Subject: RF matching unit for our two-zone etch source

Hello,

We build plasma etch tools. Our new source has a centre and an edge zone, each fed by its own fixed 13.56 MHz, 50 ohm generator at up to 3 kW. We need one automatic matching network that serves both zones and bolts onto the source. The zones look like 2 to 10 ohm, with reactance anywhere from -20 to +20 ohm. After a recipe change, both must be back in match within 10 s, with nobody touching the unit.

It sits on a flat, bare-metal lid with eight M5 threads: two rows 302 mm apart, four to a row at 140 mm. Two 8 mm RF pins stand in a recess 110 x 60 mm and 75 mm deep. One is at the centre of the hole pattern, the other 51 mm along the rows; both end 39 mm below the lid's face. The generator cables end in HN plugs at 312 mm centres.

Two people lower it blind and may start 3 mm off the pins. Allow for a 200 N sideways knock on either output. Keep it within 700 x 380 x 280 mm over everything, and 18 kg.

We supply 24 V at 4 A, two network leads, two pulse triggers and a nine-way plug for the generators' enable loop. That loop must open before a finger can reach a live part when an RF cable is uncoupled or the unit is opened for service. It must also open on loss of 24 V, failed cooling or overheating.

It works in clean-room air at 15 to 40 °C. There is no cooling water, nothing may flake, and air openings may be 5 mm at most.

We expect 300 a year. Please aim for €8,000 a unit, with no more than €15,000 of tooling in total.

Regards,
Source engineering

## Design

## What 3 kW into 2 ohm means

The lowest resistance sets the current: √(3000/2) = 38.7 A rms. The input sees √(3000 × 50) = 387 V rms, or 548 V peak; full reflection can double that.

An L network matches each zone: a capacitor from the input to earth, then a capacitor and a coil in series.

- **Shunt:** 2 ohm needs 50/√(50/2 - 1) = 10.2 ohm, or 1,150 pF. 10 ohm needs 25 ohm, or 470 pF. A 150 to 1,500 pF capacitor covers both.
- **Series:** the net reactance must run from -10 to +40 ohm. A 0.75 µH coil gives 64 ohm, so the tune capacitor works between 24 and 74 ohm, or 490 and 158 pF. A 50 to 500 pF part covers this if the coil reaches its 0.75 µH. The straps add inductance, which moves the tight 490 pF end inward.
- **Voltage:** the coil's input end reaches 38.7 × (64 + 20) × √2 = 4.6 kV peak. I keep at least 8 mm between conductors at kilovolts and earthed metal.

## Choices that shape the box

| Question | Chosen | Weighed against it | Why the other loses |
|---|---|---|---|
| How to tune | Vacuum capacitors on stepper motors | Switched capacitor banks | About 7 branches per capacitor, 28 in all, each with a high-current RF switch. The 10 s allowed doesn't need their speed |
| How the drives lie | Across the case | Upright | Encoder, motor, coupling and capacitor make 224.5 mm. With the 67 mm output sleeve that is 291.5 mm, over the 280 limit |
| Where the electronics go | Shielded tunnel between two RF bays | Control box on one end | The far channel's leads would cross an RF bay, and the motors need a shield anyway |
| Cooling | Four fans | Still air | About 400 W without the fans, from 0.46 m² at 8 W/m²K, is a rise of 109 K |
| Case | Thick plate and bent sheet | Cast housing | Its tooling would use up the €15,000 |

The drives set the width. The encoders end 14 mm from the centre line and the capacitors at 238.5 mm, so the case is 540 mm wide.

## Getting kilovolts past the metal

The tune capacitor is fed at its flange, on the motor side. Its drive therefore sees only the input's voltage, and an insulating coupling parts it from the motor. The kilovolts are on the fixed end, 11 mm from the cover.

The coil has seven turns of 8 mm tube at 25 mm radius and 17.5 mm pitch. Wheeler's formula gives 625 × 49/(25.4 × 1450) = 0.83 µH in free air. I estimate 0.75 µH between the case walls, to be measured. Current flows in a skin about 18 µm deep, so surface counts more than section.

Flat straps 25 x 1.5 mm join the parts. A partition keeps the two output straps apart above the tunnel roof.

## Finding a pin blind

Each output is a copper rod in a PEEK sleeve, held by an aluminium collar. The sleeve's mouth narrows from 16 to 8.6 mm, so it catches an 8 mm pin up to 4 mm aside and stops a finger. The rod starts 12 mm down. Its contact band lies 40.5 to 52.5 mm from the plate, so a pin ending at 39 mm passes through all of it.

A 200 N knock acts 32 mm beyond the collar. 6,400 N mm on a 28.3/22.5 mm tube (1,336 mm³) is 4.8 MPa, against about 95 MPa for PEEK. The farthest collar screw sees at most 200 × 67/39 = 344 N; even in A2-50 steel an M4 yields only near 1,800 N.

## Opening the enable loop in time

The cable's coupling nut pushes in a sprung plunger round the jack, which closes a switch. On uncoupling, the switch opens while the nut still covers the jack by 12.2 mm. A coupled nut must end 12.2 to 15.5 mm past the jack's mouth, so the buyer's plugs have to be measured.

A third switch is pressed 2.1 mm by the cover and opens after 1.1 mm of lift. It sits 46 mm from the rear edge. If the front edge is prised up, the gap there is 1.1 × 292/46 = 7 mm, too small for a finger. Two pins make the cover rise 10 mm before it can slide.

The loop also runs through a 70 °C thermostat in each bay and a relay that drops without 24 V or with a stopped fan. The controller board is still bare in the model, so the relay's circuit has to be designed.

## Air path

Fans draw air through the front panel into the tunnel, then blow it over capacitors and coils and out through the end walls. Some leaves at the rear, along the output straps. I estimate 160 m³/h and 180 W of RF loss per channel, plus 70 W of electronics. The air then warms by 430/53.6 = 8 K. Vent holes are 4 mm at 6 mm pitch.

## Materials and processes at 300 a year

| Pieces | Material | Process | What it asks of the shape |
|---|---|---|---|
| Base plate, 5 mm | Aluminium 6061 | Laser-cut, milled, tapped | Through features |
| Panels, walls, cover, guards, drive boxes, tie bars | Aluminium 5052, 2 mm | Punch or laser, brake | One bend radius, reliefs, clinch nuts clear of bends |
| Rails | Aluminium 6063 angle | Saw, trim, drill | Legs cut down from stock 20 x 20 x 2 mm |
| Collars, detector cans | Aluminium 6061 | Mill | Round inside corners |
| Straps and risers | Copper, silvered | Laser, brake | Rounded ends |
| Coils | Copper tube, silvered | Wind, flatten, pierce | Drain holes for plating |
| Rods | Copper, silvered | Turn | Stock drills |
| Sleeves | PEEK | Turn | Bores reached from the ends |
| Plungers | Acetal | Mill | Rounded corners |

None of these needs a dedicated mould or die. Aluminium gets a conductive conversion coat, because the case carries the RF return and paint could flake.

Bought parts include the vacuum capacitors, 0.4 N m steppers with multi-turn encoders, couplings, fans, steatite insulators, jacks, sockets, switches and handles. The encoders know their position at power-up, so no drive has to run against a stop.

## Order of assembly

1. Rails, output posts, collars, insulators and output straps go on the base plate.
2. The roof follows, with partition and controller.
3. Each tunnel wall is built aside with capacitors, motors and fans, then fitted; tie bars, risers and coils follow.
4. The front panel goes on complete with jacks, detectors and guards, and the input rods are bolted to their straps.
5. Rear panel, end walls, leads and cover close the unit. Detectors are calibrated with the case shut.

## Check against the brief

- **Load range:** not shown yet. The tune capacitor has only 10 pF to spare at 10 ohm and -20 ohm reactance before the straps' share is counted, and a coil under 0.745 µH uses that up. Coil and strays to be tested; if they fall short, the coil needs a closer pitch.
- **Match within 10 s:** to be tested. Ten turns at 200 rpm take 3 s, or 6 s for the channels in turn.
- **Size:** met, 630 x 336 x 252 mm over handles, jacks and sleeves, within 700 x 380 x 280 mm.
- **Mass:** met by estimate, 14.5 kg of 18 kg.
- **Lid, pins and cables:** met for the holes, 302 x 140 mm, and the jacks, 312 mm. The collars stay within 99 x 48 mm and the sleeves stand 67 mm, which suits the 110 x 60 x 75 mm recess if it is centred on the pins. The throats leave a pin 0.3 mm a side. The recess's place and the pins' tolerance have to be asked.
- **Network, triggers and loop plug:** two RJ45, two SMA and a male D-sub 9 are fitted; the buyer has to confirm the last two kinds.
- **Start 3 mm off the pins:** met, 4 mm.
- **200 N knock:** met by calculation.
- **24 V at 4 A:** met by estimate, 70 W or 2.9 A.
- **Enable loop:** cable distance met, and cover distance met while the cover stays flat; missed if a panel or end wall is taken off with the cover still on, or if the plate is lifted off the lid; supply, fan and heat trips to be tested.
- **Cooling at 40 °C:** to be tested. I expect the coil near 100 °C.
- **Air openings:** met, 4 mm against 5 mm.
- **Nothing flakes:** to be tested. No piece we make is painted, but the bought motors are, and air passes them; motors without paint have to be found.
- **€8,000 and tooling:** not costed. Bent sheet, stock sections and catalogue parts serve both, but quotes are needed before release, first for the vacuum capacitors.

Two gaps could give someone a shock, so I don't accept them; both must be closed before release, and the model still lacks the switches for both:

- Nothing senses that the plate is seated. The loop needs a switch that the lid presses. Its lead should stay in the tunnel, but the roof is 45 mm from the lid and the switch's button reaches 11.8 mm. A push rod, its guide and its return have to be worked out.
- Only the cover is switched, and at one point; the panels rely on their screws. The loop needs switches that open it before a finger can get past a loosened panel, end wall or cover edge. Their number and places have to be worked out from how far each sheet bends when some of its screws are out.

Trade-offs I accept:

- The M5 holes lie 5 mm from the panels, so the screws take no washers and need a long key.
- The cover has 22 screws, which slows service.
- Fans and capacitors wear, and the channels must be mapped again after a change.

design.py (build123d, millimetres) builds the pieces and their assembly, and ends with product, the parts list, where each made piece names the folder of its shop programs. Its other words: bodies: what moves as one, the first standing still; joins: how the copies of a body hold; joints: a tree, each at 0 in the pose drawn; holds_by: the pair that keeps a setting, or hand, or load; stops: copies that meet at the end of a range; followers: pushed along until they touch; springs: their two ends; order: each copy with the way it comes from, and how far; show: about six seconds of the product at work; part_of: the larger machine; yearly: how many are made in a year; spec: the ratings, loads, sizes and flows of such a product; harnesses: wires and cables with their ends, holds and runs, cut to length. Part 1 of 2:

FILE: design.py
"""Dual-output automatic RF matching network, 13.56 MHz, 2 x 3 kW, lying with its base plate up.

A shielded tunnel down the middle holds the controller, motors and fans. The bay on each side holds one L network:
jack, detector, load capacitor to earth, then tune capacitor, coil, strap and output rod in series.
The tune capacitor is fed at its flange, so its drive sees only the input's 550 V peak; its fixed end carries the kilovolts.
In use it is turned over and bolted to the plasma source through the eight holes in the plate's margins.
"""
from math import pi, sqrt

from build123d import *


# Case
WIDTH, DEPTH, HEIGHT = 540, 292, 185
SHEET, PLATE, OVERHANG = 2, 5, 11
FLANGE = 18
END, BACK, CEILING, BEND = WIDTH / 2, DEPTH / 2, HEIGHT - PLATE, 2 * SHEET
WEB_Y, WEB_Z = BACK - SHEET - BEND, SHEET + BEND
PANEL_FLANGES = [(-251, -132.5), (-19, 19), (132.5, 251)]
RAIL_LENGTH, RAIL_LEG = 400, 16
HANDLE_D, HANDLE_PITCH, HANDLE_HEIGHT, HANDLE_Z = 10, 120, 45, 25
COVER_PIN_D, COVER_PIN_HEAD, COVER_PIN, KEY_HOLE = 5, 7, 12, 6  # the cover must rise 10 mm before it can slide
VENT_D, VENT_PITCH, MIDDLE_VENT_XZ, SIDE_VENT_XZ = 4, 6, (0, 106.5), (103, 44)
VENT_ROW = VENT_PITCH * sqrt(3) / 2
CLEAR = {2: 2.4, 2.5: 2.9, 3: 3.4, 4: 4.5, 5: 5.5, 6: 6.6}
FLUSH_HEAD, COUNTERSINK = {2: 3.8, 2.5: 4.7, 3: 5.5, 4: 8.4}, {2: 4.4, 2.5: 5.5, 3: 6.3, 4: 9.4}  # ISO 7046, ISO 15065
CLINCH = {3: 4.2, 4: 5.4}  # holes for self-clinching nuts and standoffs
M3_DEPTH, M4_DEPTH, EDGE = 9, 12, 0.3  # blind threads and broken edges

# Tunnel
TUNNEL_X, ROOF_Z, LIP_Z, LIP_DEPTH, STEP_Y = 130, 140, 163, 24, -45
PARTITION_Y, PARTITION_GAP = 118, 2.5
TIE_BAR, TIE_BAR_REACH, TIE_BAR_YZ, TIE_HOLE, TIE_PITCH = 16, 12, [(-120, 78), (72, 78)], 5, 10
THERMOSTAT_D, THERMOSTAT_PITCH, THERMOSTAT_EAR, THERMOSTAT_YZ = 16, 28, 0.5, (80, 44)
BOARD, CONTROLLER_SIZE, CONTROLLER_Y, CONTROLLER_LIFT = 1.6, (140, 180), -20, 12
CONTROLLER_HOLES = [(x, y) for x in (-65, 0, 65) for y in (-85, -15, 85)]
FAN, FAN_DEPTH, FAN_PITCH, FAN_YS, FAN_Z = 60, 25, 50, (-46, 16), 102
FAN_PORT, FAN_PORT_PCD = 14, 43
BRACKET_X, BRACKET_Y, BRACKET_WIDTH, BRACKET_LIFT = 45, 100, 30, 9.7  # the cover presses its switch 2 mm, and frees it before a finger passes

# Inputs; heights are counted outward from the panel
INPUT_X, INPUT_Z = 156, 108.5
JACK_D, JACK_HEIGHT, JACK_PITCH, JACK_FLANGE = 19.05, 33, 23, 3  # HN jack, 3/4-20 UNEF
JACK_BORE, JACK_HOLE, JACK_TAIL = 14, 14.5, 7
GUARD_IN, GUARD_OUT, GUARD_HALF, GUARD_ROOM = -79, 33, 27, 18
GUARD_HOLES = [(x, y) for x in (-67.5, 23) for y in (-19, 19)]
PIN_HOLES = [(x, y) for x in (-23, 23) for y in (-10, 10)]
PLUNGER_D, PLUNGER_BORE, PLUNGER_BOSS = 38, 20, 4
PLUNGER_PLATE, STROKE = 6, 4.5  # a plug's nut closes the switch from 12.2 to 15.5 mm past the jack's mouth
PLUNGER_BACK = GUARD_ROOM - PLUNGER_PLATE
PIN_D, PIN_HOLE, PIN_SHOULDER, PIN_HEAD, PIN_HEAD_HEIGHT, PIN_SLOT = 5, 5.5, 7, 10, 2, (1.5, 1)
SPRING_D, SPRING_WIRE, SPRING_FITTED, SPRING_FREE = 9, 0.7, 9.5, 11.5
SWITCH_X, SWITCH_HOLE, SWITCH_BODY, BUTTON_FREE = -36, 8.2, 16, 11.8
DETECTOR, DETECTOR_DEPTH, DETECTOR_FLOOR, DETECTOR_BORE, DETECTOR_PITCH, DETECTOR_EYE = 44, 22, 5, 38, 35, 10.2
LID, LID_POCKET, TONGUE, TONGUE_WIDTH = 6, 3, 18, 18
INPUT_ROD_D, INPUT_ROD_LENGTH, TOMMY_HOLE = 7, 35, 2.5
LINER_D, LINER_BORE, LINER = 10, 7.1, 36.5

# Panel sockets and lamps, as (x, z)
NETWORK_XZ, NETWORK_NOSE, NETWORK_PITCH = [(-22.5, 25), (-42, 25)], (18.5, 23), 30
POWER_XZ, POWER_D, POWER_PITCH = (3, 26), 21, 21.4  # circular plastic socket, shell 11
DSUB_XZ, DSUB_PITCH = (38, 26), 25  # D-sub 9
TRIGGER_XZ, TRIGGER_D, TRIGGER_FLAT = [(15, 53.5), (-5, 53.5)], 6.35, 2.65  # SMA, 1/4-36 UNS, in a D-hole
STATUS_XZ, STATUS_LAMPS, STATUS_HOLES = [(32.7, 48.5), (-53.8, 48.5)], [(5.7 * i, 0) for i in range(4)], [(-5.6, 0), (37, 4)]
FAN_LAMP_XZ, FAN_LAMPS, FAN_LAMP_HOLES = (-57.7, 16.5), [(0, 5 * i) for i in range(4)], [(-9, -7), (-9, 21)]
LAMP_HOLE = 3
LAMP_STANDOFF, PIPE_LENGTH = 5, 4

# Outputs
POST_XS = (0, -51)
COLLAR_D, COLLAR_HEIGHT, COLLAR_SEAT, COLLAR_PCD, COLLAR_NOTCH = 48, 35, 25, 40, 8
SCALLOP_R, SCALLOP_FLOOR, SCALLOP_BLEND = 14, 19, 5
SLEEVE_D, SLEEVE_HEIGHT, SLEEVE_HOLE, SLEEVE_CHAMFER = 28.3, 67, 28.5, 1
SLEEVE_MOUTH, SLEEVE_THROAT = 16, 8.6  # the cone finds a pin 4 mm aside, the throat keeps a finger out
SLEEVE_BORE, SLEEVE_AIR, SLEEVE_AIR_TOP = 12.5, 22.5, 43  # air takes the field inside plate and collar
SHOULDER_D, SHOULDER_SEAT, SHOULDER, SHOULDER_ROOM = 32, 32.5, 4, 4.3
ROD_D, ROD_RECESS, ROD_BASE_D, ROD_BASE, ROD_BASE_CHAMFER, ROD_PITCH = 12, 12, 22, 15, 1.5, 13
ROD_PIN_D, ROD_PIN, ROD_PIN_HOLE = 4, 28, 4.3
SOCKET_D, SOCKET_MOUTH, SOCKET_DEPTH, BAND_D, BAND, BAND_LIP = 8.2, 10.4, 18, 9, 12, 2.5  # for an 8 mm pin

# Networks
DRIVE_Z, LOAD_Y, TUNE_Y, DRIVE_PORT = 44, 15, -77, 36
MOTOR, MOTOR_BODY, MOTOR_PITCH, MOTOR_PILOT, MOTOR_SHAFT = 42.3, 40, 31, 22, 5  # NEMA 17
ENCODER_D, ENCODER = 38, 22
CAP_D, CAP_LENGTH, CAP_PCD, CAP_SHAFT = 62, 90, 52, 6
CAP_NECK_D, CAP_NECK, CAP_SHAFT_END = 24, 26, 18  # the lead screw's housing; 134 overall
MOUNT_D, MOUNT, EARTH_RING_BORE, PILLAR = 12, 15, 25, CEILING - ROOF_Z
COUPLING_D, COUPLING, COUPLING_GAP, HUB, TENON, CLAMP_AT, SHAFT_FLAT = 20, 33, 5, 10, (5, 4), (6.2, 3, 3.5), 0.5
BOX_DEPTH, BOX_HALF, BOX_TOP = 54, 74, 27
STRAP, STRAP_WIDTH, WASHER, LINK_Y, RISER_Y = 1.5, 25, 0.5, -24, -102
BLOCK, BLOCK_PITCH = (28, 12, 25), 18
BLOCKS = [(194, 42.5, 25), (151, 12.5, 45), (112.5, 2, 0)]  # x, y, angle
COIL_R, COIL_TURNS, COIL_PITCH, TUBE_D, TUBE_WALL, COIL_FLAT = 25, 7, 17.5, 8, 1, 16  # 0.75 uH in its bay
COIL_X, COIL_REACH = 213.5, 27.5
COIL_LEAD, COIL_VENT, COIL_VENT_AT = COIL_REACH + COIL_FLAT / 2, 2, 5  # the vents drain the plating bath
COIL_ENDS = [(COIL_X - COIL_REACH, TUNE_Y), (COIL_X + COIL_REACH, TUNE_Y + COIL_TURNS * COIL_PITCH)]
SPACER_D, SPACER = 12, 12
STRAP_Z, EARTH_RING = CEILING - BLOCK[2], MOUNT + STRAP
CAP_X = TUNNEL_X + SHEET + EARTH_RING
COIL_Z, INPUT_STRAP_Y = STRAP_Z - STRAP - SPACER - TUBE_WALL, JACK_TAIL + INPUT_ROD_LENGTH - BACK
ROD_TOP, ROD_FOOT = SLEEVE_HEIGHT - ROD_RECESS, STRAP_Z - HEIGHT
SLEEVE_FOOT, SLEEVE_BORE_TOP, ROD_PIN_Z = ROD_FOOT + 0.5, ROD_TOP + 0.5, ROD_FOOT + 6.5

X, Y, Z = Vector(1, 0, 0), Vector(0, 1, 0), Vector(0, 0, 1)
STANDING = (Align.CENTER, Align.CENTER, Align.MIN)


# Places: each has its z axis pointing out of the face that a screw enters.
def on_base(points, z=HEIGHT):
    return [Pos(x, y, z) for x, y in points]


def from_below(points, z=0):
    return [Pos(x, y, z) * Rot(0, 180, 0) for x, y in points]


def on_front(points):
    return [Plane((x, -BACK, z), X, -Y).location for x, z in points]


def on_rear(points):
    return [Plane((x, BACK, z), -X, Y).location for x, z in points]


def on_wall(points):
    return [Plane((TUNNEL_X, y, z), Z, X).location for y, z in points]


def both(places):
    """The places of the right-hand side, then their twins on the left."""
    planes = [Plane(place) for place in places]
    return places + [Plane(*[(-v.X, v.Y, v.Z) for v in (p.origin, p.x_dir, p.z_dir)]).location for p in planes]


def around(places, points, z=0):
    return [place * Pos(x, y, z) for place in places for x, y in points]


def lifted(places, z):
    return [place * Pos(0, 0, z) for place in places]


def behind(places, depth):
    return [place * Pos(0, 0, -depth) * Rot(180, 0, 0) for place in places]


def square(pitch):
    return [(x * pitch / 2, y * pitch / 2) for x in (-1, 1) for y in (-1, 1)]


def ring(diameter, count, start=0):
    return [(p.position.X, p.position.Y) for p in PolarLocations(diameter / 2, count, start).local_locations]


def vents(columns, rows, short_first):
    """A centred field of staggered holes, its rows long and short in turn."""
    counts = [columns - (row + short_first) % 2 for row in range(rows)]
    return [((i - (n - 1) / 2) * VENT_PITCH, (row - (rows - 1) / 2) * VENT_ROW) for row, n in enumerate(counts) for i in range(n)]


HALF_TURNS = [Rot(0, 0, 0), Rot(0, 0, 180)]
RAIL_XS, ROOF_XS, END_ZS, END_X, WALL_X = range(-180, 181, 90), range(-90, 91, 60), (30, 91, 152), 259, 141
RAIL_Y, RAIL_Z, ROOF_SCREW_Z = 136, 171, 152
RAIL_TOP = on_base([(x, -RAIL_Y) for x in RAIL_XS]) + both(on_base([(110.5, -133)]))
RAIL_FRONT, RAIL_REAR = (face([(x, RAIL_Z) for x in RAIL_XS]) for face in (on_front, on_rear))
ROOF_FRONT = on_front([(x, ROOF_SCREW_Z) for x in ROOF_XS])
ROOF_REAR = on_rear([(x, ROOF_Z - 11) for x in ROOF_XS])
END_FRONT, END_REAR = (face([(END_X, z) for z in END_ZS]) for face in (on_front, on_rear))
END_TOP = on_base([(257.5, y) for y in (-132, -44, 44, 132)])
WALL_TOP = on_base([(144.5, -118.5), (144.5, -57)])
WALL_FRONT = on_front([(WALL_X, 17.5), (WALL_X, 68), (WALL_X, 141), (143.5, 156)])
WALL_REAR = on_rear([(WALL_X, z) for z in (20, 70, 120)])
KEY_HOLES = from_below([(WALL_X, y) for y in (-26, 62, 100)])  # for the roof screws' key; the last takes a cover pin
WALL_ROOF, COVER_PINS = lifted(KEY_HOLES, 2 * SHEET - ROOF_Z), both(KEY_HOLES[-1:])
WALL_COVER, END_COVER = (from_below([(x, y) for y in (-114, -38, 38, 114)]) for x in (WALL_X, END_X))
FRONT_COVER, REAR_COVER = (from_below([(x, y) for x in (-190, 0, 190)]) for y in (-135, 135))
COVER_SCREWS = both(WALL_COVER + END_COVER) + FRONT_COVER + REAR_COVER
FRONT_SCREWS, REAR_SCREWS = RAIL_FRONT + ROOF_FRONT + both(WALL_FRONT), RAIL_REAR + ROOF_REAR + both(WALL_REAR)
PARTITION_X = sum(POST_XS) / 2
PARTITION_FOOT = from_below([(PARTITION_X + 10, y) for y in (-105, -45, 45, 105)], ROOF_Z - SHEET)
BRACKET_SCREWS = on_rear([(BRACKET_X + x, 38) for x in (-8, 8)])
MOUNTING_HOLES = on_base([(x, y) for x in range(-210, 211, 140) for y in (-151, 151)])
PILLARS = both(on_base([(122, -96), (122, 96)]))
COIL_POSTS = both(on_base(COIL_ENDS))
STRAP_BLOCKS = both([Pos(x, y, HEIGHT) * Rot(0, 0, angle) for x, y, angle in BLOCKS])
BLOCK_HOLES = [(-BLOCK_PITCH / 2, 0), (BLOCK_PITCH / 2, 0)]
BLOCK_SCREWS, SUPPORT_SCREWS = around(STRAP_BLOCKS, BLOCK_HOLES), COIL_POSTS + PILLARS
RAIL_SCREWS = [turn * place for turn in HALF_TURNS for place in RAIL_TOP]
BASE_SCREWS = RAIL_SCREWS + BLOCK_SCREWS + SUPPORT_SCREWS + both(WALL_TOP + END_TOP)
POSTS, COLLAR_HOLES, ROD_HOLES = on_base([(x, 0) for x in POST_XS]), ring(COLLAR_PCD, 3, -90), ring(ROD_PITCH, 2, 90)
ROD_PIN_AXIS = Plane((0, 0, ROD_PIN_Z), Z, X).location
INPUTS = both(on_front([(INPUT_X, INPUT_Z)]))
CABLE_SWITCHES = around(INPUTS, [(SWITCH_X, 0)])
COVER_SWITCH = from_below([(BRACKET_X, BRACKET_Y)], SHEET + BRACKET_LIFT)
NETWORKS, TRIGGERS, POWER, DSUB = on_front(NETWORK_XZ), on_front(TRIGGER_XZ), on_front([POWER_XZ]), on_front([DSUB_XZ])
NETWORK_HOLES, DSUB_HOLES = ring(NETWORK_PITCH, 2, 90), ring(DSUB_PITCH, 2)
SOCKET_SCREWS = around(NETWORKS, NETWORK_HOLES) + around(POWER, square(POWER_PITCH))
STATUS, FAN_STATUS = on_front(STATUS_XZ), on_front([FAN_LAMP_XZ])
LAMP_SCREWS = around(STATUS, STATUS_HOLES) + around(FAN_STATUS, FAN_LAMP_HOLES)
CONTROLLER = from_below([(0, CONTROLLER_Y)], ROOF_Z - CONTROLLER_LIFT)
DRIVES = both(on_wall([(LOAD_Y, DRIVE_Z), (TUNE_Y, DRIVE_Z)]))
MOTORS = lifted(DRIVES, -BOX_DEPTH)
SHAFTS = [motor * Rot(0, 0, 90) for motor in MOTORS]
MOTOR_HUBS = lifted(SHAFTS, COUPLING_GAP)
CAP_HUBS = [hub * Pos(0, 0, COUPLING) * Rot(0, 180, 0) for hub in MOTOR_HUBS]
LOAD_CAPS, TUNE_CAPS = lifted(DRIVES[::2], SHEET + EARTH_RING), lifted(DRIVES[1::2], SHEET + EARTH_RING)
CAP_HOLES, FEED_HOLES = ring(CAP_PCD, 4, 45), ring(CAP_PCD, 4)
BOXES = both(on_wall([((LOAD_Y + TUNE_Y) / 2, DRIVE_Z)]))
BOX_HOLES = [(x, side * (BOX_HALF + 9.5)) for x in (-28, 12) for side in (-1, 1)]
THERMOSTATS, THERMOSTAT_HOLES = both(on_wall([THERMOSTAT_YZ])), ring(THERMOSTAT_PITCH, 2)
TIE_BARS = on_wall(TIE_BAR_YZ)
HANDLES, HANDLE_HOLES = both([Plane((END, 0, HANDLE_Z), Y, X).location]), ring(HANDLE_PITCH, 2)
FANS = both([Plane((TUNNEL_X, y, FAN_Z), Y, X).location for y in FAN_YS])
COILS = both([Plane((COIL_X, TUNE_Y, COIL_Z - COIL_R), Z, Y).location])
PANEL_VENTS = around(on_front([MIDDLE_VENT_XZ]), vents(21, 15, True)) + around(both(on_front([SIDE_VENT_XZ])), vents(9, 13, False))
FAN_PORTS = around(FANS[:2], ring(FAN_PORT_PCD, 8, 22.5))
END_VENTS = around([Plane((END, 0, FAN_Z), Y, X).location], vents(25, 15, False))
DUCT_VENTS = around(on_rear([(PARTITION_X, ROOF_Z + 12)]), vents(25, 4, False))  # they draw air along the output straps


# Features that several pieces share
def holes(places, diameter, depth=2 * PLATE):
    with Locations(*places):
        Hole(diameter / 2, depth)


def countersinks(places, size):
    with Locations(*places):
        CounterSinkHole(CLEAR[size] / 2, COUNTERSINK[size] / 2, PLATE, 90)


def slab(low, high, mode=Mode.ADD):
    with Locations(low):
        Box(*(Vector(high) - Vector(low)), align=Align.MIN, mode=mode)


def disc(diameter, bottom, top, mode=Mode.ADD, at=((0, 0),)):
    with Locations(*[(x, y, bottom) for x, y in at]):
        Cylinder(diameter / 2, top - bottom, align=STANDING, mode=mode)


def bore(diameter, bottom, top, at=((0, 0),)):
    disc(diameter, bottom, top, Mode.SUBTRACT, at)


def flange(start, along, out, up, length=FLANGE, t=SHEET):
    """A square bend of inside radius t and its leg; start is where the sheet's outer face ends."""
    with BuildSketch(Plane(start, out, out.cross(up))) as section:
        with Locations((0, 2 * t)):
            Circle(2 * t)
            Circle(t, mode=Mode.SUBTRACT)
        Rectangle(2 * t, 2 * t, align=Align.MIN, mode=Mode.INTERSECT)
        with Locations((t, 2 * t)):
            Rectangle(t, length - 2 * t, align=Align.MIN)
    extrude(section.sketch, along.length, dir=along.normalized())


def strap_outline(*stations):
    with BuildSketch() as outline:
        with BuildLine():
            FilletPolyline(*stations, radius=1.5 * STRAP_WIDTH)
            offset(amount=STRAP_WIDTH / 2)
        make_face()
    return outline.sketch


# The case; its sheets share the case's origin.
def make_base_plate():
    with BuildPart() as plate:
        with BuildSketch(Plane.XY.offset(CEILING)):
            RectangleRounded(WIDTH, DEPTH + 2 * OVERHANG, 8)
        extrude(amount=PLATE)
        chamfer(plate.edges().filter_by(Plane.XY), EDGE)
        holes(POSTS, SLEEVE_HOLE)
        holes(around(POSTS, COLLAR_HOLES), 4)
        holes(MOUNTING_HOLES, CLEAR[5])
        countersinks(BASE_SCREWS, 4)
    return plate.part


def panel_blank():
    with BuildPart() as panel:
        slab((-END, -BACK, SHEET), (END, SHEET - BACK, CEILING))
        for left, right in PANEL_FLANGES:
            slab((left, -BACK, 0), (right, 0, WEB_Z), Mode.SUBTRACT)
            for relief in (left - SHEET, right):
                slab((relief, -BACK, 0), (relief + SHEET, 0, WEB_Z + SHEET / 2), Mode.SUBTRACT)
            flange((left, -BACK, WEB_Z), X * (right - left), -Z, Y)
        holes(FRONT_COVER, CLINCH[3])
    return panel.part


def make_front_panel():
    with BuildPart() as panel:
        add(panel_blank())
        holes(FRONT_SCREWS + both(END_FRONT), CLEAR[4])
        holes(INPUTS, JACK_HOLE)
        holes(around(INPUTS, square(JACK_PITCH)) + around(DSUB, DSUB_HOLES), CLEAR[3])
        holes(around(INPUTS, GUARD_HOLES), CLINCH[3])
        holes(CABLE_SWITCHES, SWITCH_HOLE)
        holes(POWER, POWER_D + 0.5)
        holes(around(STATUS, STATUS_LAMPS) + around(FAN_STATUS, FAN_LAMPS), LAMP_HOLE)
        with BuildSketch(Plane.XZ.offset(BACK)):
            with Locations(*NETWORK_XZ):
                Rectangle(NETWORK_NOSE[0] + 1, NETWORK_NOSE[1] + 0.5)
            with Locations(DSUB_XZ):
                add(dsub_outline(0.5))
            with Locations(*TRIGGER_XZ):
                add(trigger_outline(0.1))
        extrude(amount=-SHEET, mode=Mode.SUBTRACT)
        countersinks(SOCKET_SCREWS, 2)
        countersinks(LAMP_SCREWS, 2.5)
        holes(PANEL_VENTS, VENT_D)
    return panel.part


def make_rear_panel():
    with BuildPart() as panel:
        add(panel_blank(), rotation=(0, 0, 180))
        holes(REAR_SCREWS + both(END_REAR) + BRACKET_SCREWS, CLEAR[4])
        holes(DUCT_VENTS, VENT_D)
    return panel.part


def make_end_wall():
    with BuildPart() as wall:
        top = CEILING - BEND
        slab((END - SHEET, -WEB_Y, WEB_Z), (END, WEB_Y, top))
        for side, z, leg in ((-1, WEB_Z, FLANGE + 0.5), (1, top, FLANGE + SHEET)):
            flange((END, -WEB_Y, z), Y * 2 * WEB_Y, Z * side, -X, leg)
            flange((END, side * WEB_Y, WEB_Z), Z * (top - WEB_Z), Y * side, -X, FLANGE + 0.5)
        holes(END_TOP + END_FRONT + END_REAR, CLINCH[4])
        holes(END_COVER, CLINCH[3])
        holes(around(HANDLES[:1], HANDLE_HOLES), CLEAR[5])
        holes(END_VENTS, VENT_D)
    return wall.part


def make_cover():
    with BuildPart() as cover:
        Box(WIDTH, DEPTH, SHEET, align=STANDING)
        countersinks(COVER_SCREWS, 3)
        with Locations(*COVER_PINS):
            CounterSinkHole(COVER_PIN_D / 2, COVER_PIN_HEAD / 2, PLATE, 90)
    return cover.part


def make_rail():
    with BuildPart() as rail:
        slab((-RAIL_LENGTH / 2, SHEET - BACK, CEILING - RAIL_LEG), (RAIL_LENGTH / 2, SHEET + FLANGE - BACK, CEILING))
        slab((-END, 2 * SHEET - BACK, 0), (END, 0, CEILING - SHEET), Mode.SUBTRACT)
        holes(RAIL_TOP + RAIL_FRONT, CLINCH[4])
    return rail.part


def make_right_wall():
    """Side of the tunnel. It carries capacitors and fans, steps down under the output strap and is notched for the detector's tongue."""
    face, leg, low, rail_y = TUNNEL_X, FLANGE + 4, ROOF_Z - SHEET - BEND, SHEET + FLANGE + 0.5 - BACK
    with BuildPart() as wall:
        slab((face, -WEB_Y, WEB_Z), (face + SHEET, WEB_Y, low))
        slab((face, -WEB_Y, low), (face + SHEET, STEP_Y, LIP_Z))
        slab((face, rail_y, LIP_Z), (face + SHEET, STEP_Y, CEILING - BEND))
        slab((face, STEP_Y, low - SHEET), (face + SHEET, STEP_Y + BEND, low), Mode.SUBTRACT)
        flange((face, rail_y, CEILING - BEND), Y * (STEP_Y - rail_y), Z, X, leg)
        flange((face, WEB_Y, low), Y * (STEP_Y + BEND - WEB_Y), Z, X, leg)
        flange((face, rail_y, WEB_Z), Y * -2 * rail_y, -Z, X, leg)
        flange((face, WEB_Y, WEB_Z), Z * (low - WEB_Z), Y, X, leg)
        for bottom, top in ((WEB_Z, INPUT_Z - DETECTOR / 2 - SHEET), (INPUT_Z + DETECTOR / 2 + SHEET, LIP_Z)):
            flange((face, -WEB_Y, bottom), Z * (top - bottom), -Y, X, leg)
        notch = TONGUE_WIDTH / 2 + 1
        slab((face, -BACK, INPUT_Z - notch), (face + SHEET, SHEET + DETECTOR_DEPTH + 3 - BACK, INPUT_Z + notch), Mode.SUBTRACT)
        holes(WALL_TOP + WALL_FRONT + WALL_REAR + around(FANS[:2], square(FAN_PITCH)) + around(BOXES[:1], BOX_HOLES), CLINCH[4])
        holes(WALL_COVER + around(THERMOSTATS[:1], THERMOSTAT_HOLES), CLINCH[3])
        holes(WALL_ROOF + TIE_BARS + around(DRIVES[:2], CAP_HOLES), CLEAR[4])
        holes(KEY_HOLES, KEY_HOLE)
        holes(DRIVES[:1], EARTH_RING_BORE)
        holes(DRIVES[1:2], DRIVE_PORT)
        holes(THERMOSTATS[:1], THERMOSTAT_D + 0.5)
        holes(FAN_PORTS, FAN_PORT)
    return wall.part


def make_left_wall():
    return mirror(make_right_wall(), Plane.YZ)


def make_roof():
    """Roof of the tunnel; its front lip rises over the panel's vents."""
    half, under, lip_y = TUNNEL_X - 0.5, ROOF_Z - SHEET, SHEET + LIP_DEPTH - BACK
    with BuildPart() as roof:
        slab((-half, lip_y + SHEET, under), (half, WEB_Y, ROOF_Z))
        slab((-WALL_X - 10, STEP_Y + BEND, under), (WALL_X + 10, WEB_Y - BEND, ROOF_Z))
        flange((-half, WEB_Y, ROOF_Z), X * 2 * half, Y, -Z, FLANGE + SHEET)
        flange((-half, lip_y + SHEET, under), X * 2 * half, -Y, Z, LIP_Z - BEND - under)
        flange((-half, lip_y, LIP_Z - BEND), X * 2 * half, Z, -Y, LIP_DEPTH - BEND)
        flange((-half, -WEB_Y, LIP_Z), X * 2 * half, -Y, -Z)
        holes(ROOF_FRONT + ROOF_REAR + both(WALL_ROOF), CLINCH[4])
        holes(PARTITION_FOOT + lifted(PILLARS, ROOF_Z - HEIGHT), CLEAR[4])
        holes(around(CONTROLLER, CONTROLLER_HOLES, -CONTROLLER_LIFT), CLINCH[3])
    return roof.part


def make_partition():
    left, right, top, end = PARTITION_X - SHEET / 2, PARTITION_X + SHEET / 2, CEILING - PARTITION_GAP, BACK - 2 * SHEET - 0.5
    with BuildPart() as partition:
        slab((left, -PARTITION_Y, ROOF_Z + BEND), (right, end, top))
        slab((left, -end, LIP_Z + 0.5), (right, 0, top))
        flange((left, -PARTITION_Y, ROOF_Z + BEND), Y * (PARTITION_Y + end), -Z, X, FLANGE + 0.5)
        holes(PARTITION_FOOT, CLINCH[4])
    return partition.part


def make_drive_box():
    """Carries a wall's two motors and screens their couplings; the cover closes its open side. The origin is on the wall."""
    low, high, half = SHEET + 1 - DRIVE_Z, BOX_TOP - BEND, BOX_HALF - BEND
    motors = on_base(ring(LOAD_Y - TUNE_Y, 2, 90), -BOX_DEPTH)
    with BuildPart() as box:
        slab((low, -half, -BOX_DEPTH), (high, half, SHEET - BOX_DEPTH))
        flange((high, -half, -BOX_DEPTH), Y * 2 * half, X, Z, BOX_DEPTH - 0.5)
        for side in (-1, 1):
            flange((low, side * half, -BOX_DEPTH), X * (high - low), Y * side, Z, BOX_DEPTH - BEND)
            flange((low, side * (BOX_HALF - SHEET), -BEND), X * (high - low), Z, Y * side, FLANGE + 1)
        holes(motors, MOTOR_PILOT + 0.3)
        holes(around(motors, square(MOTOR_PITCH)), CLEAR[3])
        bore(CLEAR[4], -SHEET, 0, BOX_HOLES)
    return box.part


def make_tie_bar():
    """A pierced strip across the tunnel, to which the leads are tied. The origin is at its right-hand screw."""
    half, left = TIE_BAR / 2, BEND - 2 * TUNNEL_X
    with BuildPart() as bar:
        slab((-half, -TIE_BAR_REACH, left), (half, SHEET - TIE_BAR_REACH, -BEND))
        for side, z in ((-1, left), (1, -BEND)):
            flange((-half, -TIE_BAR_REACH, z), X * TIE_BAR, Z * side, Y, TIE_BAR_REACH + half)
        holes([Pos(), Pos(0, 0, -2 * TUNNEL_X)], CLINCH[4])
        with Locations(Plane((0, -TIE_BAR_REACH, -TUNNEL_X), Z, Y)), GridLocations(TIE_PITCH, 0, 22, 1):
            Hole(TIE_HOLE / 2)
    return bar.part


def make_switch_bracket():
    with BuildPart() as bracket:
        left, under = BRACKET_X - BRACKET_WIDTH / 2, SHEET + BRACKET_LIFT
        slab((left, BRACKET_Y - 12, under), (left + BRACKET_WIDTH, WEB_Y, under + SHEET))
        flange((left, WEB_Y, under), X * BRACKET_WIDTH, Y, Z, 2 * FLANGE)
        holes(BRACKET_SCREWS, CLINCH[4])
        holes(COVER_SWITCH, SWITCH_HOLE)
    return bracket.part


# The inputs. A cable's coupling nut pushes the black plunger in, which closes the interlock switch.
def make_guard():
    top, left, right, half = GUARD_ROOM + SHEET, GUARD_IN + BEND, GUARD_OUT - BEND, GUARD_HALF - BEND
    with BuildPart() as guard:
        slab((left, -half, GUARD_ROOM), (right, half, top))
        for side, x in ((-1, left), (1, right)):
            flange((left, side * half, top), X * (right - left), Y * side, -Z, top)
            flange((x, -half, top), Y * 2 * half, X * side, -Z, top)
        with Locations(((left + right) / 2, 0)):  # the legs widen to close the corners
            with GridLocations(0, 2 * GUARD_HALF - SHEET, 1, 2):
                Box(right - left + BEND - 0.6, SHEET, top - BEND - 0.5, align=STANDING)
            with GridLocations(GUARD_OUT - GUARD_IN - SHEET, 0, 2, 1):
                Box(SHEET, 2 * half + BEND, top - BEND - 0.5, align=STANDING)
        bore(PLUNGER_D + 1, 0, top)
        bore(CLEAR[3], 0, top, PIN_HOLES)
        countersinks(on_base(GUARD_HOLES, top), 3)
    return guard.part


def make_plunger():
    with BuildPart() as plunger:
        with BuildSketch() as plate:
            with Locations((-6, 0)):
                Rectangle(70, 30)
            Circle(PLUNGER_D / 2 + 1.5)
            fillet(plate.vertices(), 5)
        extrude(amount=PLUNGER_PLATE)
        disc(PLUNGER_D, PLUNGER_PLATE, PLUNGER_PLATE + PLUNGER_BOSS)
        Hole(PLUNGER_BORE / 2)
        bore(PIN_HOLE, 0, PLUNGER_PLATE, PIN_HOLES)
    return plunger.part


def make_guide_pin():
    with BuildPart() as pin:
        seat = -PLUNGER_PLATE - SPRING_FITTED
        disc(PIN_D, seat, 0)
        disc(PIN_SHOULDER, seat, -PLUNGER_PLATE - STROKE)
        disc(PIN_HEAD, seat - PIN_HEAD_HEIGHT, seat)
        bore(3, -M3_DEPTH, 0)
        with Locations((0, 0, seat - PIN_HEAD_HEIGHT)):
            Box(PIN_HEAD, *PIN_SLOT, align=STANDING, mode=Mode.SUBTRACT)
    return pin.part


def make_spring():  # the envelope of the coil spring
    return make_tube(SPRING_D, SPRING_D - 2 * SPRING_WIRE, SPRING_FITTED)


def make_detector_housing():
    with BuildPart() as housing:
        with BuildSketch():
            RectangleRounded(DETECTOR, DETECTOR, 3)
        extrude(amount=DETECTOR_DEPTH)
        bore(DETECTOR_BORE, DETECTOR_FLOOR, DETECTOR_DEPTH)
        bore(JACK_HOLE, 0, DETECTOR_FLOOR)
        bore(3, 0, DETECTOR_FLOOR, square(JACK_PITCH))
        bore(3, DETECTOR_DEPTH - M3_DEPTH, DETECTOR_DEPTH, square(DETECTOR_PITCH))
    return housing.part


def make_detector_lid():
    with BuildPart() as lid:
        with BuildSketch():
            RectangleRounded(DETECTOR, DETECTOR, 3)
        extrude(amount=-LID)
        bore(DETECTOR_BORE, -LID_POCKET, 0)
        bore(DETECTOR_EYE, -LID, 0)
        bore(CLEAR[3], -LID, 0, square(DETECTOR_PITCH))
    return lid.part


def make_input_rod():
    """Tapped M4 at both ends, with a cross hole to tighten it by."""
    with BuildPart() as rod:
        disc(INPUT_ROD_D, 0, INPUT_ROD_LENGTH)
        chamfer(rod.edges().filter_by(GeomType.CIRCLE), EDGE)
        holes([Pos(), Pos(0, 0, INPUT_ROD_LENGTH)], 4, M4_DEPTH)
        holes([Plane((0, 0, INPUT_ROD_LENGTH / 2), Z, X).location], TOMMY_HOLE)
    return rod.part


def make_rod_liner():
    """Insulates the input rod, and centres it in the transformer, the board's eye and the lid."""
    return make_tube(LINER_D, LINER_BORE, LINER)


# The networks
def make_earth_ring():
    """Bolted between wall and load capacitor, it carries the return current over the flange's whole face."""
    with BuildPart() as spacer:
        add(make_tube(CAP_D, EARTH_RING_BORE, EARTH_RING))
        bore(CLEAR[4], 0, EARTH_RING, CAP_HOLES)
    return spacer.part


def make_right_input_strap():
    """From the input rod to the tune capacitor's flange, then between the capacitors to the load capacitor's fixed end."""
    near, far, half, bend = CAP_X - STRAP, CAP_X + CAP_LENGTH, STRAP_WIDTH / 2, 2 * STRAP
    y = INPUT_STRAP_Y + bend
    with BuildPart() as strap:
        with BuildSketch(Plane.YZ.offset(near)):
            with Locations((TUNE_Y, DRIVE_Z)):
                Circle(CAP_D / 2 + 1)
                Rectangle(LINK_Y - bend - TUNE_Y, STRAP_WIDTH, align=(Align.MIN, Align.CENTER))
            with Locations((y, DRIVE_Z)):
                Rectangle(STRAP_WIDTH, INPUT_Z + half - DRIVE_Z, align=Align.MIN)
        extrude(amount=STRAP)
        flange((near, y, INPUT_Z - half), Z * STRAP_WIDTH, -Y, X, INPUT_X + 9 - near, STRAP)
        fillet(strap.edges().filter_by(Axis.Y).group_by(Axis.X)[-1], 8)
        flange((near, LINK_Y - bend, DRIVE_Z - half), Z * STRAP_WIDTH, Y, X, CAP_LENGTH, STRAP)
        flange((far - STRAP, LINK_Y - STRAP, DRIVE_Z - half), Z * STRAP_WIDTH, X, Y, LOAD_Y + half - LINK_Y, STRAP)
        fillet(strap.edges().filter_by(Axis.X).group_by(Axis.Y)[-1], 8)
        holes(TUNE_CAPS[:1], EARTH_RING_BORE)
        holes(around(TUNE_CAPS[:1], CAP_HOLES + FEED_HOLES) + behind(INPUTS[:1], BACK + INPUT_STRAP_Y), CLEAR[4])
        holes(lifted(LOAD_CAPS[:1], CAP_LENGTH), CLEAR[6])
    return strap.part


def make_left_input_strap():
    return mirror(make_right_input_strap(), Plane.YZ)


def make_right_riser():
    """From the tune capacitor's fixed end, up in front of the coil and over to its first lead."""
    x, bend = CAP_X + CAP_LENGTH, 2 * STRAP
    with BuildPart() as riser:
        with BuildSketch(Plane.YZ.offset(x)):
            add(strap_outline((TUNE_Y, DRIVE_Z), (RISER_Y, DRIVE_Z + 40), (RISER_Y, STRAP_Z)))
            split(bisect_by=Plane.XZ.offset(bend - STRAP_Z))
        extrude(amount=STRAP, dir=X)
        with BuildSketch(Plane.XY.offset(STRAP_Z)):
            add(strap_outline(COIL_ENDS[0], (x - 22, RISER_Y), (x, RISER_Y)))
            split(bisect_by=Plane.YZ.offset(x - bend), keep=Keep.BOTTOM)
        extrude(amount=STRAP, dir=-Z)
        flange((x + STRAP, RISER_Y - STRAP_WIDTH / 2, STRAP_Z - bend), Y * STRAP_WIDTH, Z, -X, STRAP + bend, STRAP)
        holes(lifted(TUNE_CAPS[:1], CAP_LENGTH), CLEAR[6])
        holes(on_base(COIL_ENDS[:1], STRAP_Z), CLEAR[4])
    return riser.part


def make_left_riser():
    return mirror(make_right_riser(), Plane.YZ)


def make_right_coil():
    """Tube wound about z; both leads end flattened and pierced."""
    flat_width, taper, blend = pi * (TUBE_D - TUBE_WALL) / 2 + TUBE_WALL, 1.2 * TUBE_D, 1.5
    with BuildPart() as coil:
        with BuildLine() as path:
            winding = Helix(COIL_PITCH, COIL_TURNS * COIL_PITCH, COIL_R)
            leads = [Bezier(winding @ k, knee := winding @ k + (winding % k) * way * blend, knee + Y * way * (COIL_LEAD - COIL_FLAT - taper - blend))
                     for k, way in ((0, -1), (1, 1))]
        ends = [Plane(lead @ 1, X, lead % 1) for lead in leads]
        with BuildSketch(ends[0]):
            Circle(TUBE_D / 2)
            Circle(TUBE_D / 2 - TUBE_WALL, mode=Mode.SUBTRACT)
        sweep(path=path.wire())
        for end in ends:
            with BuildSketch(end):
                Circle(TUBE_D / 2)
            with BuildSketch(end.offset(taper)) as flat:
                SlotOverall(flat_width, 2 * TUBE_WALL, rotation=90)
            loft()
            extrude(flat.sketch, COIL_FLAT)
        for diameter, along in ((CLEAR[4], taper + COIL_FLAT / 2), (COIL_VENT, -COIL_VENT_AT)):
            holes([end.location * Pos(0, 0, along) * Rot(0, 90, 0) for end in ends], diameter, TUBE_D)
    return coil.part


def make_left_coil():
    return mirror(make_right_coil(), Plane.XZ)


def make_coil_spacer():
    return make_tube(SPACER_D, CLEAR[4], SPACER)


def make_output_strap(post_x):
    stations = [COIL_ENDS[1], *[(x, y) for x, y, _ in BLOCKS]]
    with BuildPart() as strap:
        extrude(strap_outline(*stations, (abs(post_x), 0)), STRAP / 2, both=True)
        bore(CLEAR[4], -STRAP, STRAP, stations + [(abs(post_x), y) for _, y in ROD_HOLES])
    return strap.part


def make_strap_block():
    with BuildPart() as block:
        Box(*BLOCK, align=STANDING)
        bore(4, 0, M4_DEPTH, BLOCK_HOLES)
        bore(4, BLOCK[2] - M4_DEPTH, BLOCK[2])
    return block.part


# The outputs; their origin is on the base plate's outer face.
def make_collar():
    with BuildPart() as collar:
        with BuildSketch() as lobes:
            Circle(COLLAR_D / 2)
            with PolarLocations(SCALLOP_FLOOR + SCALLOP_R, 3, 90):
                Circle(SCALLOP_R, mode=Mode.SUBTRACT)
            fillet([v for v in lobes.vertices() if abs(v.Y) > 0.01 and Vector(v).length > COLLAR_D / 2 - 0.01], SCALLOP_BLEND)
        extrude(amount=COLLAR_HEIGHT)
        with BuildSketch(Plane.XY.offset(COLLAR_SEAT)):
            with PolarLocations(COLLAR_PCD / 2 + COLLAR_NOTCH / 2, 3, -90):
                SlotCenterToCenter(COLLAR_NOTCH, COLLAR_NOTCH)
        extrude(amount=COLLAR_HEIGHT, mode=Mode.SUBTRACT)
        Hole(SLEEVE_HOLE / 2)
        bore(SHOULDER_SEAT, 0, SHOULDER_ROOM)
        bore(CLEAR[4], 0, COLLAR_SEAT, COLLAR_HOLES)
    return collar.part


def make_sleeve():
    with BuildPart() as sleeve:
        disc(SLEEVE_D, SLEEVE_FOOT, SLEEVE_HEIGHT)
        chamfer(sleeve.edges().filter_by(GeomType.CIRCLE), SLEEVE_CHAMFER)
        disc(SHOULDER_D, 0, SHOULDER)
        with Locations((0, 0, SLEEVE_HEIGHT)):
            CounterSinkHole(SLEEVE_THROAT / 2, SLEEVE_MOUTH / 2, ROD_RECESS, 90)
        bore(SLEEVE_BORE, SLEEVE_AIR_TOP, SLEEVE_BORE_TOP)
        bore(SLEEVE_AIR, SLEEVE_FOOT, SLEEVE_AIR_TOP)
        holes([ROD_PIN_AXIS], ROD_PIN_HOLE, SLEEVE_D)
    return sleeve.part


def make_output_rod():
    with BuildPart() as rod:
        disc(ROD_BASE_D, ROD_FOOT, ROD_FOOT + ROD_BASE)
        chamfer(rod.edges().sort_by(Axis.Z)[-1], ROD_BASE_CHAMFER)
        disc(ROD_D, ROD_FOOT, ROD_TOP)
        rims = rod.edges().filter_by(GeomType.CIRCLE).sort_by(Axis.Z)
        chamfer([rims[0], rims[-1]], EDGE)
        with Locations((0, 0, ROD_TOP)):
            CounterSinkHole(SOCKET_D / 2, SOCKET_MOUTH / 2, SOCKET_DEPTH, 90)
        bore(BAND_D, ROD_TOP - BAND_LIP - BAND, ROD_TOP - BAND_LIP)
        bore(4, ROD_FOOT, ROD_FOOT + M4_DEPTH, ROD_HOLES)
        holes([ROD_PIN_AXIS], ROD_PIN_D, ROD_BASE_D)
    return rod.part


# Bare circuit boards
def make_board(low, high, hole_d, hole_points):
    with BuildPart() as board:
        slab((*low, 0), (*high, BOARD))
        fillet(board.edges().filter_by(Axis.Z), 2)
        bore(hole_d, 0, BOARD, hole_points)
    return board.part


def make_controller_board():
    x, y = (size / 2 for size in CONTROLLER_SIZE)
    return make_board((-x, -y), (x, y), 3.2, CONTROLLER_HOLES)


def make_detector_board():
    with BuildPart() as board:
        add(make_board((-DETECTOR / 2,) * 2, (DETECTOR / 2,) * 2, 3.2, square(DETECTOR_PITCH)))
        slab((-DETECTOR / 2 - TONGUE, -TONGUE_WIDTH / 2, 0), (0, TONGUE_WIDTH / 2, BOARD))  # takes the signals into the tunnel
        fillet([edge for edge in board.edges().filter_by(Axis.Z) if abs(edge.center().Y) < TONGUE_WIDTH / 2 + 1], 1)
        Hole(DETECTOR_EYE / 2)
    return board.part


def make_status_board():
    return make_board((-10.5, -4.8), (42, 10), CLINCH[3], STATUS_HOLES)


def make_fan_lamp_board():
    return make_board((-15, -12), (4, 26), CLINCH[3], FAN_LAMP_HOLES)


# Bought parts
def make_tube(outside, inside, length):
    with BuildPart() as tube:
        disc(outside, 0, length)
        Hole(inside / 2)
    return tube.part


def cross_recess(size, top):
    with Locations(*[Pos(0, 0, top) * Rot(0, 0, angle) for angle in (0, 90)]):
        Box(1.1 * size, size / 4, 0.8 * size, mode=Mode.SUBTRACT)


def make_flush_screw(size, length):
    with BuildPart() as screw:
        head = COUNTERSINK[size]
        Cone(size / 2, head / 2, (head - size) / 2, align=(Align.CENTER, Align.CENTER, Align.MAX))
        disc(FLUSH_HEAD[size], -length, 0, Mode.INTERSECT)
        disc(size, -length, 0)
        cross_recess(0.85 * size, 0)
    return screw.part


def make_pan_screw(size, length):
    head, height = {3: (5.6, 2.4), 4: (8, 3.1), 5: (9.5, 3.7), 6: (12, 4.6)}[size]
    with BuildPart() as screw:
        disc(head, 0, height)
        fillet(screw.edges().sort_by(Axis.Z)[-1], height / 2)
        disc(size, -length, 0)
        cross_recess(size, height)
    return screw.part


def make_cap_screw(length, size=4):
    head, key = {2.5: (4.5, 2), 4: (7, 3)}[size]
    with BuildPart() as screw:
        disc(head, 0, size)
        disc(size, -length, 0)
        with BuildSketch(Plane.XY.offset(size)):
            RegularPolygon(key / 2, 6, major_radius=False)
        extrude(amount=-0.55 * size, mode=Mode.SUBTRACT)
    return screw.part


def make_pin(diameter, bottom, top):
    with BuildPart() as pin:
        disc(diameter, bottom, top)
        chamfer(pin.edges().sort_by(Axis.Z)[-1], EDGE)
    return pin.part


def make_cover_pin():
    with BuildPart() as pin:
        disc(COVER_PIN_D - 0.1, -COVER_PIN, 0)
        chamfer(pin.edges().sort_by(Axis.Z)[0], 1.2)
        disc(COVER_PIN_D + 0.1, -SHEET, 0)  # its knurl is drawn as one diameter
        Cone(0, COVER_PIN_HEAD / 2, COVER_PIN_HEAD / 2, align=(Align.CENTER, Align.CENTER, Align.MAX))
    return pin.part


def make_pillar():
    with BuildPart() as pillar:
        add(make_nut(4, 8, PILLAR))
        disc(4, M4_DEPTH, PILLAR - M4_DEPTH)
    return pillar.part


def make_handle():
    half, rise = HANDLE_PITCH / 2, HANDLE_HEIGHT - HANDLE_D / 2
    with BuildPart() as handle:
        with BuildLine(Plane.XZ):
            FilletPolyline((-half, 0), (-half, rise), (half, rise), (half, 0), radius=1.5 * HANDLE_D)
        with BuildSketch(), Locations((-half, 0)):
            Circle(HANDLE_D / 2)
        sweep()
        bore(5, 0, M4_DEPTH, HANDLE_HOLES)
    return handle.part


def make_clinch_nut(size):
    body, height = {3: (6.3, 1.5), 4: (7.9, 2)}[size]
    with BuildPart() as nut:
        disc(body, 0, height)
        disc(CLINCH[size], -0.9, 0)
        Hole(size / 2)
    return nut.part


def make_nut(thread, flats, height, washer=None):
    with BuildPart() as nut:
        with BuildSketch():
            RegularPolygon(flats / 2, 6, major_radius=False)
        extrude(amount=height)
        if washer:
            disc(washer, 0, 0.6)
        Hole(thread / 2)
    return nut.part


def make_jack_screw():
    with BuildPart() as screw:
        add(make_nut(2.85, 4.75, 4.8))
        disc(2.85, -6, 0.5)
    return screw.part


def make_input_jack():
    with BuildPart() as jack:
        with BuildSketch():
            RectangleRounded(30, 30, 3)
        extrude(amount=JACK_FLANGE)
        disc(JACK_D, 0, JACK_HEIGHT)
        chamfer(jack.edges().sort_by(Axis.Z)[-1], 0.5)
        Hole(JACK_BORE / 2)
        bore(15.5, JACK_HEIGHT - 2, JACK_HEIGHT)
        bore(CLEAR[3], 0, JACK_FLANGE, square(JACK_PITCH))
    return jack.part


def make_jack_insulator():
    with BuildPart() as insulator:
        disc(JACK_BORE, 2 - JACK_TAIL, JACK_HEIGHT - 13)
        with Locations((0, 0, JACK_HEIGHT - 13)):
            Cone(5.5, 3.8, 12.5, align=STANDING)
        Hole(2)
    return insulator.part


def make_jack_contact():
    with BuildPart() as contact:
        disc(4, -2 * JACK_TAIL, JACK_HEIGHT - 2)
        disc(INPUT_ROD_D, -JACK_TAIL, 2 - JACK_TAIL)  # the input rod is tightened against this shoulder
        bore(1.7, JACK_HEIGHT - 10, JACK_HEIGHT)
    return contact.part


def make_network_socket():
    x, y = (size / 2 for size in NETWORK_NOSE)
    with BuildPart() as socket:
        slab((-x, -y, -20), (x, y, 7))
        chamfer(socket.edges().group_by(Axis.Z)[-1], 1)
        slab((-x, -18, -6), (x, 18, -SHEET))
        for width, top in ((11.9, 6.5), (6.3, 8.3), (4, 9.7)):  # RJ45 mouth
            slab((-width / 2, -0.5, -7), (width / 2, top, 7), Mode.SUBTRACT)
        bore(2, -6, 0, NETWORK_HOLES)
    return socket.part


def make_power_socket():
    with BuildPart() as socket:
        with BuildSketch(Plane.XY.offset(-SHEET)):
            RectangleRounded(28.6, 28.6, 3)
        extrude(amount=-4)
        disc(POWER_D, -16, 3)
        disc(18.5, 3, 9)
        disc(2.5, 6, 8, at=ring(18.5, 3, -90))
        bore(14.5, 0, 10)
        disc(1.6, 0, 7, at=ring(7, 4))
        bore(2, -6, 0, square(POWER_PITCH))
    return socket.part


def dsub_outline(grow):
    with BuildSketch() as outline:
        Trapezoid(18.8 + 2.4 * grow, 9.2 + 2 * grow, 80)
        fillet(outline.vertices(), 2.6 + grow)
    return outline.sketch


def make_dsub_shell():
    with BuildPart() as shell:
        with BuildSketch(Plane.XY.offset(-SHEET)):
            RectangleRounded(30.8, 12.5, 1)
        extrude(amount=-4)
        extrude(dsub_outline(0), 4.5, both=True)
        extrude(dsub_outline(-0.4), 10, both=True, mode=Mode.SUBTRACT)
        add(make_dsub_insert(), mode=Mode.SUBTRACT)
        bore(2.85, -6, 0, DSUB_HOLES)
    return shell.part


def make_dsub_insert():
    with BuildPart() as insert:
        extrude(Pos(0, 0, -10) * dsub_outline(-0.4), 8)
        extrude(Pos(0, 0, -5) * dsub_outline(0.5), 2)  # flange caught in the shell
        disc(1, -SHEET, 3.5, at=[(1.385 * i, 1.42 if i % 2 else -1.42) for i in range(-4, 5)])
    return insert.part


def trigger_outline(grow):
    with BuildSketch() as outline:
        Circle(TRIGGER_D / 2 + grow)
        split(bisect_by=Plane.XZ.offset(TRIGGER_FLAT + grow), keep=Keep.BOTTOM)
    return outline.sketch


def make_trigger_jack():
    with BuildPart() as jack:
        disc(9, -8, -SHEET)
        extrude(Pos(0, 0, -SHEET) * trigger_outline(0), SHEET + 7)
        disc(5.2, 7, 9.5)
        bore(4.6, 7.5, 9.5)
        bore(1, 4, 7.5)
    return jack.part


def make_light_pipe():
    with BuildPart() as pipe:
        disc(LAMP_HOLE + 0.5, 0, 0.8)
        fillet(pipe.edges().sort_by(Axis.Z)[-1], 0.6)
        disc(LAMP_HOLE + 0.1, -PIPE_LENGTH, 0)  # its crush ribs are drawn as one diameter
    return pipe.part


def make_switch():
    with BuildPart() as switch:
        slab((-6, -10, -SHEET - SWITCH_BODY), (6, 10, -SHEET))
        disc(8, -SHEET, 6)
        bore(4.1, BUTTON_FREE - 17, 6)
    return switch.part


def make_switch_button():
    return make_pin(4, -12, 0)

def make_motor():
    with BuildPart() as motor:
        slab((-MOTOR / 2, -MOTOR / 2, -MOTOR_BODY), (MOTOR / 2, MOTOR / 2, 0))
        chamfer(motor.edges().filter_by(Axis.Z), 4)
        disc(ENCODER_D, -MOTOR_BODY - ENCODER, -MOTOR_BODY)
        disc(MOTOR_PILOT, 0, 2)
        bore(MOTOR_SHAFT + 0.05, -20, 2)
        bore(3, -5, 0, square(MOTOR_PITCH))
    return motor.part


def make_shaft(diameter, length):
    with BuildPart() as shaft:
        disc(diameter - 0.02, -20, length)
        slab((diameter / 2 - SHAFT_FLAT, -diameter, length - HUB), (diameter, diameter, length), Mode.SUBTRACT)
    return shaft.part


def make_hub(shaft, tenon_angle):
    """One end of the Oldham coupling; a screw across the slit draws it shut on its shaft."""
    x, seat, z = CLAMP_AT
    with BuildPart() as hub:
        disc(COUPLING_D, 0, HUB)
        with BuildSketch(Plane.XY.offset(HUB)):
            Circle(COUPLING_D / 2)
            Rectangle(COUPLING_D, TENON[0], rotation=tenon_angle, mode=Mode.INTERSECT)
        extrude(amount=TENON[1])
        bore(shaft, 0, HUB)
        slab((0, -0.5, 0), (COUPLING_D, 0.5, 2 * z), Mode.SUBTRACT)
        slab((-COUPLING_D, -0.5, 2 * z), (COUPLING_D, COUPLING_D, 2 * z + 0.5), Mode.SUBTRACT)
        for diameter, start in ((2.5, -COUPLING_D / 2), (CLEAR[2.5], 0), (5, seat)):
            with Locations(Plane((x, start, z), X, Y)):
                Cylinder(diameter / 2, COUPLING_D, align=STANDING, mode=Mode.SUBTRACT)
    return hub.part


def make_coupling():
    """The Oldham coupling's disc slides on both tenons and insulates the motor from the capacitor."""
    with BuildPart() as coupling:
        disc(COUPLING_D, HUB, COUPLING - HUB)
        with Locations(Pos(0, 0, HUB), Pos(0, 0, COUPLING - HUB) * Rot(0, 0, 90)):
            Box(COUPLING_D, TENON[0], 2 * TENON[1], mode=Mode.SUBTRACT)
    return coupling.part


def make_capacitor_flange():
    with BuildPart() as end:
        disc(CAP_D, 0, 22)
        fillet(end.edges().sort_by(Axis.Z)[-1], 1.5)
        disc(CAP_NECK_D, -CAP_NECK, 0)
        bore(CAP_SHAFT + 0.05, -CAP_NECK, 20 - CAP_NECK)
        bore(4, 0, 8, ring(CAP_PCD, 8))
    return end.part


def make_capacitor_ceramic():
    with BuildPart() as ceramic:
        disc(CAP_D - 4, 22, CAP_LENGTH - 14)
        Hole(CAP_D / 2 - 6)
    return ceramic.part


def make_capacitor_end():
    with BuildPart() as end:
        disc(CAP_D, CAP_LENGTH - 14, CAP_LENGTH)
        fillet(end.edges().sort_by(Axis.Z)[-1], 4)
        fillet(end.edges().sort_by(Axis.Z)[0], 1.5)
        bore(6, CAP_LENGTH - 10, CAP_LENGTH)
    return end.part


def make_standoff_insulator():
    with BuildPart() as insulator:
        disc(16, 0, BLOCK[2])
        holes([Pos(), Pos(0, 0, BLOCK[2])], 4, 8)
    return insulator.part


def make_capacitor_insulator():
    with BuildPart() as insulator:
        disc(MOUNT_D, 0, MOUNT)
        disc(4, MOUNT, MOUNT + 8)
        bore(4, 0, 7)
    return insulator.part


def make_contact_band():
    with BuildPart() as band:
        add(make_tube(BAND_D, 7.8, BAND))
        slab((0, -1.5, 0), (BAND_D, 1.5, BAND), Mode.SUBTRACT)
    return band.part


def make_fan():
    with BuildPart() as fan:
        with BuildSketch():
            RectangleRounded(FAN, FAN, 4)
            Circle(FAN / 2 - 1.5, mode=Mode.SUBTRACT)
        extrude(amount=-FAN_DEPTH)
        disc(26, -3, 0)
        with Locations(Pos(0, 0, -1.5), Pos(0, 0, -1.5) * Rot(0, 0, 90)):
            Box(FAN - 1, 3, 3)
        disc(8, -18, 0)
        bore(CLEAR[4], -FAN_DEPTH, 0, square(FAN_PITCH))
    return fan.part


def make_impeller():
    with BuildPart() as impeller:
        disc(26, 1 - FAN_DEPTH, -4)
        with Locations((0, 0, -14)), PolarLocations(19, 7):
            Box(15, 1, 14, rotation=(40, 0, 0))
        bore(8.1, -18, 0)
    return impeller.part


def make_thermostat():
    """Its cap stands in the bay's air; its leads stay in the tunnel."""
    with BuildPart() as thermostat:
        with BuildSketch():
            SlotCenterToCenter(THERMOSTAT_PITCH, 8)
        extrude(amount=-THERMOSTAT_EAR)
        disc(THERMOSTAT_D, -8, 6)
        bore(CLEAR[3], -THERMOSTAT_EAR, 0, THERMOSTAT_HOLES)
    return thermostat.part
